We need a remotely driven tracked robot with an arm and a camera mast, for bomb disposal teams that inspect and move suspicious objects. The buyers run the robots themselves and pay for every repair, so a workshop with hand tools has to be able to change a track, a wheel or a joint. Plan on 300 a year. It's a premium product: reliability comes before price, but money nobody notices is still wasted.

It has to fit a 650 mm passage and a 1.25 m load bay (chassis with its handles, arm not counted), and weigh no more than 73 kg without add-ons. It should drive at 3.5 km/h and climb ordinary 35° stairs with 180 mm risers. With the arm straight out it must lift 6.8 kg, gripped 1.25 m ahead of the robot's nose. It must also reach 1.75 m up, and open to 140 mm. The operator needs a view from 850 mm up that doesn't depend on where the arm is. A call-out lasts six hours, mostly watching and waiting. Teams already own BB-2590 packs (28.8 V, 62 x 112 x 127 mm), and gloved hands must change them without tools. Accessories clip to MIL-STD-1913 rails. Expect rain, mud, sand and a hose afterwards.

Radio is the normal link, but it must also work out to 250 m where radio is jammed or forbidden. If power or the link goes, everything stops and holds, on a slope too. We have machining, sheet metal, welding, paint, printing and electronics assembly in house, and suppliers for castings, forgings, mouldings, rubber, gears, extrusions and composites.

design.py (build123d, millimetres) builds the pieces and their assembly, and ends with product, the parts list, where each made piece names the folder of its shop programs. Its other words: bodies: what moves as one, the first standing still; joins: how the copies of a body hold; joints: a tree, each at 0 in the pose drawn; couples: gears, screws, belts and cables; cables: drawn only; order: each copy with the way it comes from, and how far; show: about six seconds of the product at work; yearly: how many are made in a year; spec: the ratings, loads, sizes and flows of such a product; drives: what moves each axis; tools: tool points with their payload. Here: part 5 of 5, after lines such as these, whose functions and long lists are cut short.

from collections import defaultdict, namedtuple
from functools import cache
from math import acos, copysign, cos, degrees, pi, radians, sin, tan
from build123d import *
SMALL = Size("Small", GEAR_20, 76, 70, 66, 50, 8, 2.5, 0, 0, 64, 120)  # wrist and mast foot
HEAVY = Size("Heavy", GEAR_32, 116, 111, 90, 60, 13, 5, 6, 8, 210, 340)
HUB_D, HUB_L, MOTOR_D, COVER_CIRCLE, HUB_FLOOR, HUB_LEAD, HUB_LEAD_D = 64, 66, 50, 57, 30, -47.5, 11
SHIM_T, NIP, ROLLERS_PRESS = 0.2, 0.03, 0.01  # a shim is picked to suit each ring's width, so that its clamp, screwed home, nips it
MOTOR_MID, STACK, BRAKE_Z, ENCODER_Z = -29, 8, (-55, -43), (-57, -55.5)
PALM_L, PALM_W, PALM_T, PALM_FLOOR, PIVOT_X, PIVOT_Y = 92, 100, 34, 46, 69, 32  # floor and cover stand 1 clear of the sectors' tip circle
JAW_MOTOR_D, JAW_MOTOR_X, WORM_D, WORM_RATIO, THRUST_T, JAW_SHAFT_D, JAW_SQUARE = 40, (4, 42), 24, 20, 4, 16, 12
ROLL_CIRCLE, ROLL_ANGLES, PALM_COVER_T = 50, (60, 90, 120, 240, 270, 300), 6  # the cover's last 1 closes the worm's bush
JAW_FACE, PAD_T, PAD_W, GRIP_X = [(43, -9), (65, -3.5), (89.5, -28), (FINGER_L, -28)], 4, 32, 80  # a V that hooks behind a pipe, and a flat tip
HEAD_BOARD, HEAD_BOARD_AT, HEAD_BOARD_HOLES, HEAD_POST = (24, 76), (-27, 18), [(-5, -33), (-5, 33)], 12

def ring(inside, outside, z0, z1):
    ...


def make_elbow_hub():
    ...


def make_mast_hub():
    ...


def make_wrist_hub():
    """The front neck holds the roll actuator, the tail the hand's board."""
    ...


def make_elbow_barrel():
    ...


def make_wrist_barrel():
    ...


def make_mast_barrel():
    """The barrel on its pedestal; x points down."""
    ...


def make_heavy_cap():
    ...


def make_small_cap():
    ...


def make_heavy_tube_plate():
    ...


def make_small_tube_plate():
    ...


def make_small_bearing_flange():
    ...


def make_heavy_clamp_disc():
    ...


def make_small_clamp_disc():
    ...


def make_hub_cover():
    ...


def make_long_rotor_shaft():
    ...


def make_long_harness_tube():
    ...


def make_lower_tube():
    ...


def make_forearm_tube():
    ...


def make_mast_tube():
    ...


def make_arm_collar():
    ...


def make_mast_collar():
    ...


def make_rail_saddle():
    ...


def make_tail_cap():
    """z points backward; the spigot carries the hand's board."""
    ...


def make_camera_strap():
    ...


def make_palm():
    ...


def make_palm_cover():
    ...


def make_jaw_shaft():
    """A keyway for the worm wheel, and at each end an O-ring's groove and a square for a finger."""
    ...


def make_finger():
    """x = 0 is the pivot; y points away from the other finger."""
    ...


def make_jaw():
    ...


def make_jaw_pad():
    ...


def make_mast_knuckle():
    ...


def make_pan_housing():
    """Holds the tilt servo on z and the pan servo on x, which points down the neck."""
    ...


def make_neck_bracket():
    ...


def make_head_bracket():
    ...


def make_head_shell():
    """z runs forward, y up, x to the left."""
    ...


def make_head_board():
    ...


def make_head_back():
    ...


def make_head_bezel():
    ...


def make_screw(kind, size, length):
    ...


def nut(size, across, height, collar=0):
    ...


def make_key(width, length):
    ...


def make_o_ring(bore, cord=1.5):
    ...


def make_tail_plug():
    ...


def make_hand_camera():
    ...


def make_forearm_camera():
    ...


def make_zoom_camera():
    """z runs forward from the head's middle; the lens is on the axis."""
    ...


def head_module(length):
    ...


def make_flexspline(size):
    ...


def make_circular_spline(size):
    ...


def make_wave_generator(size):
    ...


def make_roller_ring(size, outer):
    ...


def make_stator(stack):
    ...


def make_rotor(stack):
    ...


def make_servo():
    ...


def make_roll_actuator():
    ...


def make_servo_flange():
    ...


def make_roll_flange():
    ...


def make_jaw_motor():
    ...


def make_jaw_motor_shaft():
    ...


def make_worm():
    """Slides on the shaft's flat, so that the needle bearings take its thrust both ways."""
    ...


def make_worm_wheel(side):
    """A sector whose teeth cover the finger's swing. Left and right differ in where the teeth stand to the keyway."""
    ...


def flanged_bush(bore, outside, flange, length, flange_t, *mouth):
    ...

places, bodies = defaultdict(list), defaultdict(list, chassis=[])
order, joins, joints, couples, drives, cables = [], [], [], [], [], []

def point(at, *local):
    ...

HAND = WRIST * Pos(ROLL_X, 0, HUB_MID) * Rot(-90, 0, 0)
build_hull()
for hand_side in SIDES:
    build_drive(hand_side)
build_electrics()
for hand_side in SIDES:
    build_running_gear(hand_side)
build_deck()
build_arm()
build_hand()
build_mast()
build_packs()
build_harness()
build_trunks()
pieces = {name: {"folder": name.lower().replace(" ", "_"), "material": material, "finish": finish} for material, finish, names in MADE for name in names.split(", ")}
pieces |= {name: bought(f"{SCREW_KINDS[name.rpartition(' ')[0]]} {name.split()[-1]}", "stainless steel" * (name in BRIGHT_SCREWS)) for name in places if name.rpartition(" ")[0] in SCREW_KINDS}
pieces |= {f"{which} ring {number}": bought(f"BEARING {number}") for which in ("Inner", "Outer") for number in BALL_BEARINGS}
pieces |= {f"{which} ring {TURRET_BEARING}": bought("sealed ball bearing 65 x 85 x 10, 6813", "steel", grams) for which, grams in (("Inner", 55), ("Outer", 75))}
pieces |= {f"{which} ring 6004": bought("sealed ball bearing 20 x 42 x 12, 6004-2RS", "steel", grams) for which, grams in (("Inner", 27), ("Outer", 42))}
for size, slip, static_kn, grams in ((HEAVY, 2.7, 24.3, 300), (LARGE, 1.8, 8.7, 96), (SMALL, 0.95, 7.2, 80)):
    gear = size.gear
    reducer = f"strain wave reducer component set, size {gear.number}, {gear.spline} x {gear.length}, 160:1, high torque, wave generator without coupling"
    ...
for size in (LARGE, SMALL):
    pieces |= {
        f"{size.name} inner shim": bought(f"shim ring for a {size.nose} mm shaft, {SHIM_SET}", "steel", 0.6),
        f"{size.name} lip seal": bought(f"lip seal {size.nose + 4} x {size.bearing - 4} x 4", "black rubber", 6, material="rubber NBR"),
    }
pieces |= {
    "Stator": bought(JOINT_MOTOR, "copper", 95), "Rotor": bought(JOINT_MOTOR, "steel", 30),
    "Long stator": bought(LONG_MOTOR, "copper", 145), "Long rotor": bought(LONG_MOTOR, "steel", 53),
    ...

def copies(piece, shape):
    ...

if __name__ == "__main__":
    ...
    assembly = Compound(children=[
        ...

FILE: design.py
        *copies("Heavy clamp disc", make_heavy_clamp_disc()),  # Heavy clamp disc
        *copies("Heavy flexspline", make_flexspline(HEAVY)),  # Heavy flexspline
        *copies("Heavy wave generator", make_wave_generator(HEAVY)),  # Heavy wave generator
        *copies("Heavy circular spline", make_circular_spline(HEAVY)),  # Heavy circular spline
        *copies("Heavy clutch ring", ring(11.9, 13.6, -4.5, 5.5)),  # Heavy clutch ring
        *copies("Long rotor shaft", make_long_rotor_shaft()),  # Long rotor shaft
        *copies("Long rotor", make_rotor(STACK + HEAVY.longer)),  # Long rotor
        *copies("Long stator", make_stator(STACK + HEAVY.longer)),  # Long stator
        *copies("Heavy tube plate", make_heavy_tube_plate()),  # Heavy tube plate
        *copies("Long harness tube", make_long_harness_tube()),  # Long harness tube
        *copies("Heavy cap", make_heavy_cap()),  # Heavy cap
        *copies("Heavy cap seal", make_o_ring(HEAVY.bore - 3)),  # Heavy cap seal
        *copies("Hub cover", make_hub_cover()),  # Hub cover
        *copies("Cover seal", make_o_ring(MOTOR_D - 3)),  # Cover seal
        *copies("Button screw M3x20", make_screw("Button screw", 3, 20)),  # Button screw M3x20
        *copies("Lower tube", make_lower_tube()),  # Lower tube
        *copies("Arm collar", make_arm_collar()),  # Arm collar
        *copies("Elbow hub", make_elbow_hub()),  # Elbow hub
        *copies("Button screw M5x10", make_screw("Button screw", 5, 10)),  # Button screw M5x10
        *copies("Elbow barrel", make_elbow_barrel()),  # Elbow barrel
        *copies("Small lip seal", ring(SMALL.nose + 3.4, SMALL.bearing - 3.7, 0, 4)),  # Small lip seal
        *copies("Small roller inner ring", make_roller_ring(SMALL, outer=False)),  # Small roller inner ring
        *copies("Small roller outer ring", make_roller_ring(SMALL, outer=True)),  # Small roller outer ring
        *copies("Small inner shim", ring(SMALL.nose + 0.1, SMALL.nose + 4, 0, SHIM_T)),  # Small inner shim
        *copies("Small outer shim", ring(SMALL.bearing - 4, SMALL.bearing - 0.1, 0, SHIM_T)),  # Small outer shim
        *copies("Small clamp disc", make_small_clamp_disc()),  # Small clamp disc
        *copies("Small bearing flange", make_small_bearing_flange()),  # Small bearing flange
        *copies("Small flexspline", make_flexspline(SMALL)),  # Small flexspline
        *copies("Cap screw M5x25", make_screw("Cap screw", 5, 25)),  # Cap screw M5x25
        *copies("Small wave generator", make_wave_generator(SMALL)),  # Small wave generator
        *copies("Small circular spline", make_circular_spline(SMALL)),  # Small circular spline
        *copies("Small clutch ring", ring(11.9, 13.6, -4.5, 5.5)),  # Small clutch ring
        *copies("Small tube plate", make_small_tube_plate()),  # Small tube plate
        *copies("Cap screw M3x20", make_screw("Cap screw", 3, 20)),  # Cap screw M3x20
        *copies("Small cap", make_small_cap()),  # Small cap
        *copies("Small cap seal", make_o_ring(SMALL.bore - 3)),  # Small cap seal
        *copies("Forearm tube", make_forearm_tube()),  # Forearm tube
        *copies("Rail saddle", make_rail_saddle()),  # Rail saddle
        *copies("Wrist barrel", make_wrist_barrel()),  # Wrist barrel
        *copies("Forearm camera", make_forearm_camera()),  # Forearm camera
        *copies("Wrist hub", make_wrist_hub()),  # Wrist hub
        *copies("Tail cap", make_tail_cap()),  # Tail cap
        *copies("Tail plug", make_tail_plug()),  # Tail plug
        *copies("Board spacer", ring(3.2, 6, 0, 5)),  # Board spacer
        *copies("Cap screw M3x12", make_screw("Cap screw", 3, 12)),  # Cap screw M3x12
        *copies("Camera strap", make_camera_strap()),  # Camera strap
        *copies("Hand camera", make_hand_camera()),  # Hand camera
        *copies("Button screw M3x10", make_screw("Button screw", 3, 10)),  # Button screw M3x10
        *copies("Roll actuator", make_roll_actuator()),  # Roll actuator
        *copies("Roll seal", make_o_ring(49.5)),  # Roll seal
        *copies("Roll flange", make_roll_flange()),  # Roll flange
        *copies("Slip ring", ring(0, 12.4, -48, -24)),  # Slip ring
        *copies("Slip ring rotor", ring(0, 7.9, -24, -12)),  # Slip ring rotor
        *copies("Palm", make_palm()),  # Palm
        *copies("Jaw motor", make_jaw_motor()),  # Jaw motor
        *copies("Jaw motor shaft", make_jaw_motor_shaft()),  # Jaw motor shaft
        *copies("Worm", make_worm()),  # Worm
        *copies("Cap screw M3x8", make_screw("Cap screw", 3, 8)),  # Cap screw M3x8
        *copies("Left worm wheel", make_worm_wheel("Left")),  # Left worm wheel
        *copies("Right worm wheel", make_worm_wheel("Right")),  # Right worm wheel
        *copies("Jaw shaft", make_jaw_shaft()),  # Jaw shaft
        *copies("Jaw key", make_key(5, 18)),  # Jaw key
        *copies("Jaw seal", make_o_ring(JAW_SHAFT_D - 3)),  # Jaw seal
        *copies("Jaw bush", flanged_bush(16.02, 22.04, 26, 7.9, 1, 0.5)),  # Jaw bush
        *copies("Jaw washer", ring(4.3, 20, 0, 1)),  # Jaw washer
        *copies("Palm cover", make_palm_cover()),  # Palm cover
        *copies("Worm bush", ring(8.04, 11.03, 0, PALM_COVER_T - 1)),  # Worm bush
        *copies("Thrust bearing", ring(8.1, 21, 0, THRUST_T)),  # Thrust bearing
        *copies("Jaw", make_jaw()),  # Jaw
        *copies("Jaw pad", make_jaw_pad()),  # Jaw pad
        *copies("Finger", make_finger()),  # Finger
        *copies("Button screw M4x12", make_screw("Button screw", 4, 12)),  # Button screw M4x12
        *copies("Mast barrel", make_mast_barrel()),  # Mast barrel
        *copies("Mast plug", make_tail_plug()),  # Mast plug
        *copies("Mast hub", make_mast_hub()),  # Mast hub
        *copies("Mast tube", make_mast_tube()),  # Mast tube
        *copies("Mast collar", make_mast_collar()),  # Mast collar
        *copies("Mast knuckle", make_mast_knuckle()),  # Mast knuckle
        *copies("Servo", make_servo()),  # Servo
        *copies("Servo flange", make_servo_flange()),  # Servo flange
        *copies("Pan housing", make_pan_housing()),  # Pan housing
        *copies("Neck bracket", make_neck_bracket()),  # Neck bracket
        *copies("Head shell", make_head_shell()),  # Head shell
        *copies("Head board", make_head_board()),  # Head board
        *copies("Board post", nut(3, 5.5, HEAD_POST)),  # Board post
        *copies("Zoom camera", make_zoom_camera()),  # Zoom camera
        *copies("Head bracket", make_head_bracket()),  # Head bracket
        *copies("Sunk screw M4x12", make_screw("Sunk screw", 4, 12)),  # Sunk screw M4x12
        *copies("Head bezel", make_head_bezel()),  # Head bezel
        *copies("Window", ring(0, 42, 0, 3)),  # Window
        *copies("Thermal camera", head_module(30)),  # Thermal camera
        *copies("Head lamp", head_module(18)),  # Head lamp
        *copies("Head back", make_head_back()),  # Head back
    ])

product = {
    "name": "Tracked EOD robot with arm",
    "yearly": 300,
    "pieces": pieces,
    "bodies": bodies,
    # "glue" is retaining compound inside the joints, where a puller parts it, and epoxy elsewhere.
    # Every screw but the thumb screws goes in with thread locker, which seals too where a tapped hole passes through a wall;
    # the flat faces of cases, cameras, drive housings, gear cases, bearing flanges, the palm, the mast's foot and the turret's column get flange sealant. Neither is listed
    "joins": joins,
    "joints": joints,
    "couples": couples,
    "drives": drives,
    "tools": [{"on": "Palm-1", "at": point(HAND, PIVOT_X + GRIP_X, 0, 0), "payload_kg": 6.8}],
    # Rails
    #   Pack rail, 28.8 V, 60 A: six BB-2590 and the power inlet, each through a 4 mm lead, a 15 A fuse and a diode on the power board.
    #   Drive rail, 28.8 V, 60 A peak: the pack rail through the contactor, which closes once a resistor has charged the rail to 85%.
    #     Its branches are fused: each track 30 A, arm 25 A, mast 10 A. As the diodes let no current back, a chopper on the power board
    #     leads braking power through a 30 A fuse into two resistors on each side plate (1 kW together; the tracks return 0.9 kW at their peak).
    #     It goes on at 34.3 V and off at 34.0 V, each within 0.2 V: above full packs (33.6 V) and below the bridges' limit (35 V).
    #   Logic rail, 12 V, 5 A, loaded with 3.3 A: converter started by the main switch, for contactor coil, computer and radio.
    #   Camera rail, 12 V, 5 A, loaded with 2.9 A: a second converter, with fused branches to the arm's cameras, the head, and the Ethernet
    #     switch, which feeds driving cameras, spooler and payload box. Both rails stay on in a stop.
    #   Port rail, 12 V, 5 A: a third converter, with a 2 A fuse for each payload port.
    #   Permit line, 12 V: the computer's RUN output (off 0.5 s after losing the link) through the stop button's second contact, to every
    #     motor board and actuator, and back to an input of the computer. Without it their bridges are off and the friction brakes fall in,
    #     also while the motors feed the drive rail downhill. The button's first contact lies in series with the contactor's coil.
    #     The line also passes a 70 C cut-out beside the resistors on each side plate: if the chopper sticks on, contactor and precharge open.
    # Loads
    #   Track motors (12 A, 25 A peak), their Hall sensors and brakes: one track board each, 6 mm leads.
    #   Turret, shoulder, elbow, wrist and mast foot motors (5 A, 8 A peak in the phases), Hall sensors and brakes: the joint board in that hub,
    #     which reads the encoder ring too. Each board hangs on a branch of the trunk and has a fuse of its own. With all its axes at rated
    #     torque and full speed the arm draws 20 A, the mast 3 A.
    #   The 5 mm trunk: two AWG 14 cores for the drive rail, CAN, permit line, camera rail, and one 100BASE-T1 pair from the switch to each camera.
    #     The mast's is 4 mm, with AWG 18 cores. Each joint and each link has a lead of its own, which is plugged under the caps and covers.
    #     The links' leads are sleeved and lie still; the joints' are loose PTFE cores, laid slack, that twist in a PTFE liner.
    #     A lead is threaded with its crimped contacts, which then click into their housing; each is drawn as one cable
    #   A joint board's bridge loses 3.5 W at 5 A. Pads and heat sink lead that into the hub's cover at about 8 K/W; its fault line goes to the controller.
    #   Roll actuator: own driver, on a branch. Jaw motor: the board in the wrist's tail; phases (two ways each) and Hall sensors pass the slip ring.
    #   Hand camera: outside loop from the tail. Forearm camera: its pair and supply leave the trunk in the forearm. Radio: two pairs from the switch.
    #   Mast top, pan and tilt servos: own drivers, in a chain on the mast's trunk. It ends at the head board, which passes 12 V to the zoom camera,
    #     switches the lamp and makes 5 V for the thermal camera.
    "cables": cables,
    "order": order,
    "show": [
        {"move": {"right track": 360, "left track": -360, "mast foot": -25, "mast top": -10, "tilt": 20, "pan": 40}, "seconds": 1.5},
        {"move": {"turret": 25, "shoulder": -65, "elbow": -35, "wrist": 5, "jaws": 36, "pan": -15, "tilt": 5}, "seconds": 2},
        {"move": {"jaws": 0}, "seconds": 0.7},
        {"move": {"turret": -45, "shoulder": -10, "elbow": -15, "wrist": 0, "roll": 180, "pan": 35, "tilt": 45}, "seconds": 2},
    ],
    "spec": {"grams": 73000, "volts": 28.8, "size": [None, 570, None]},
}
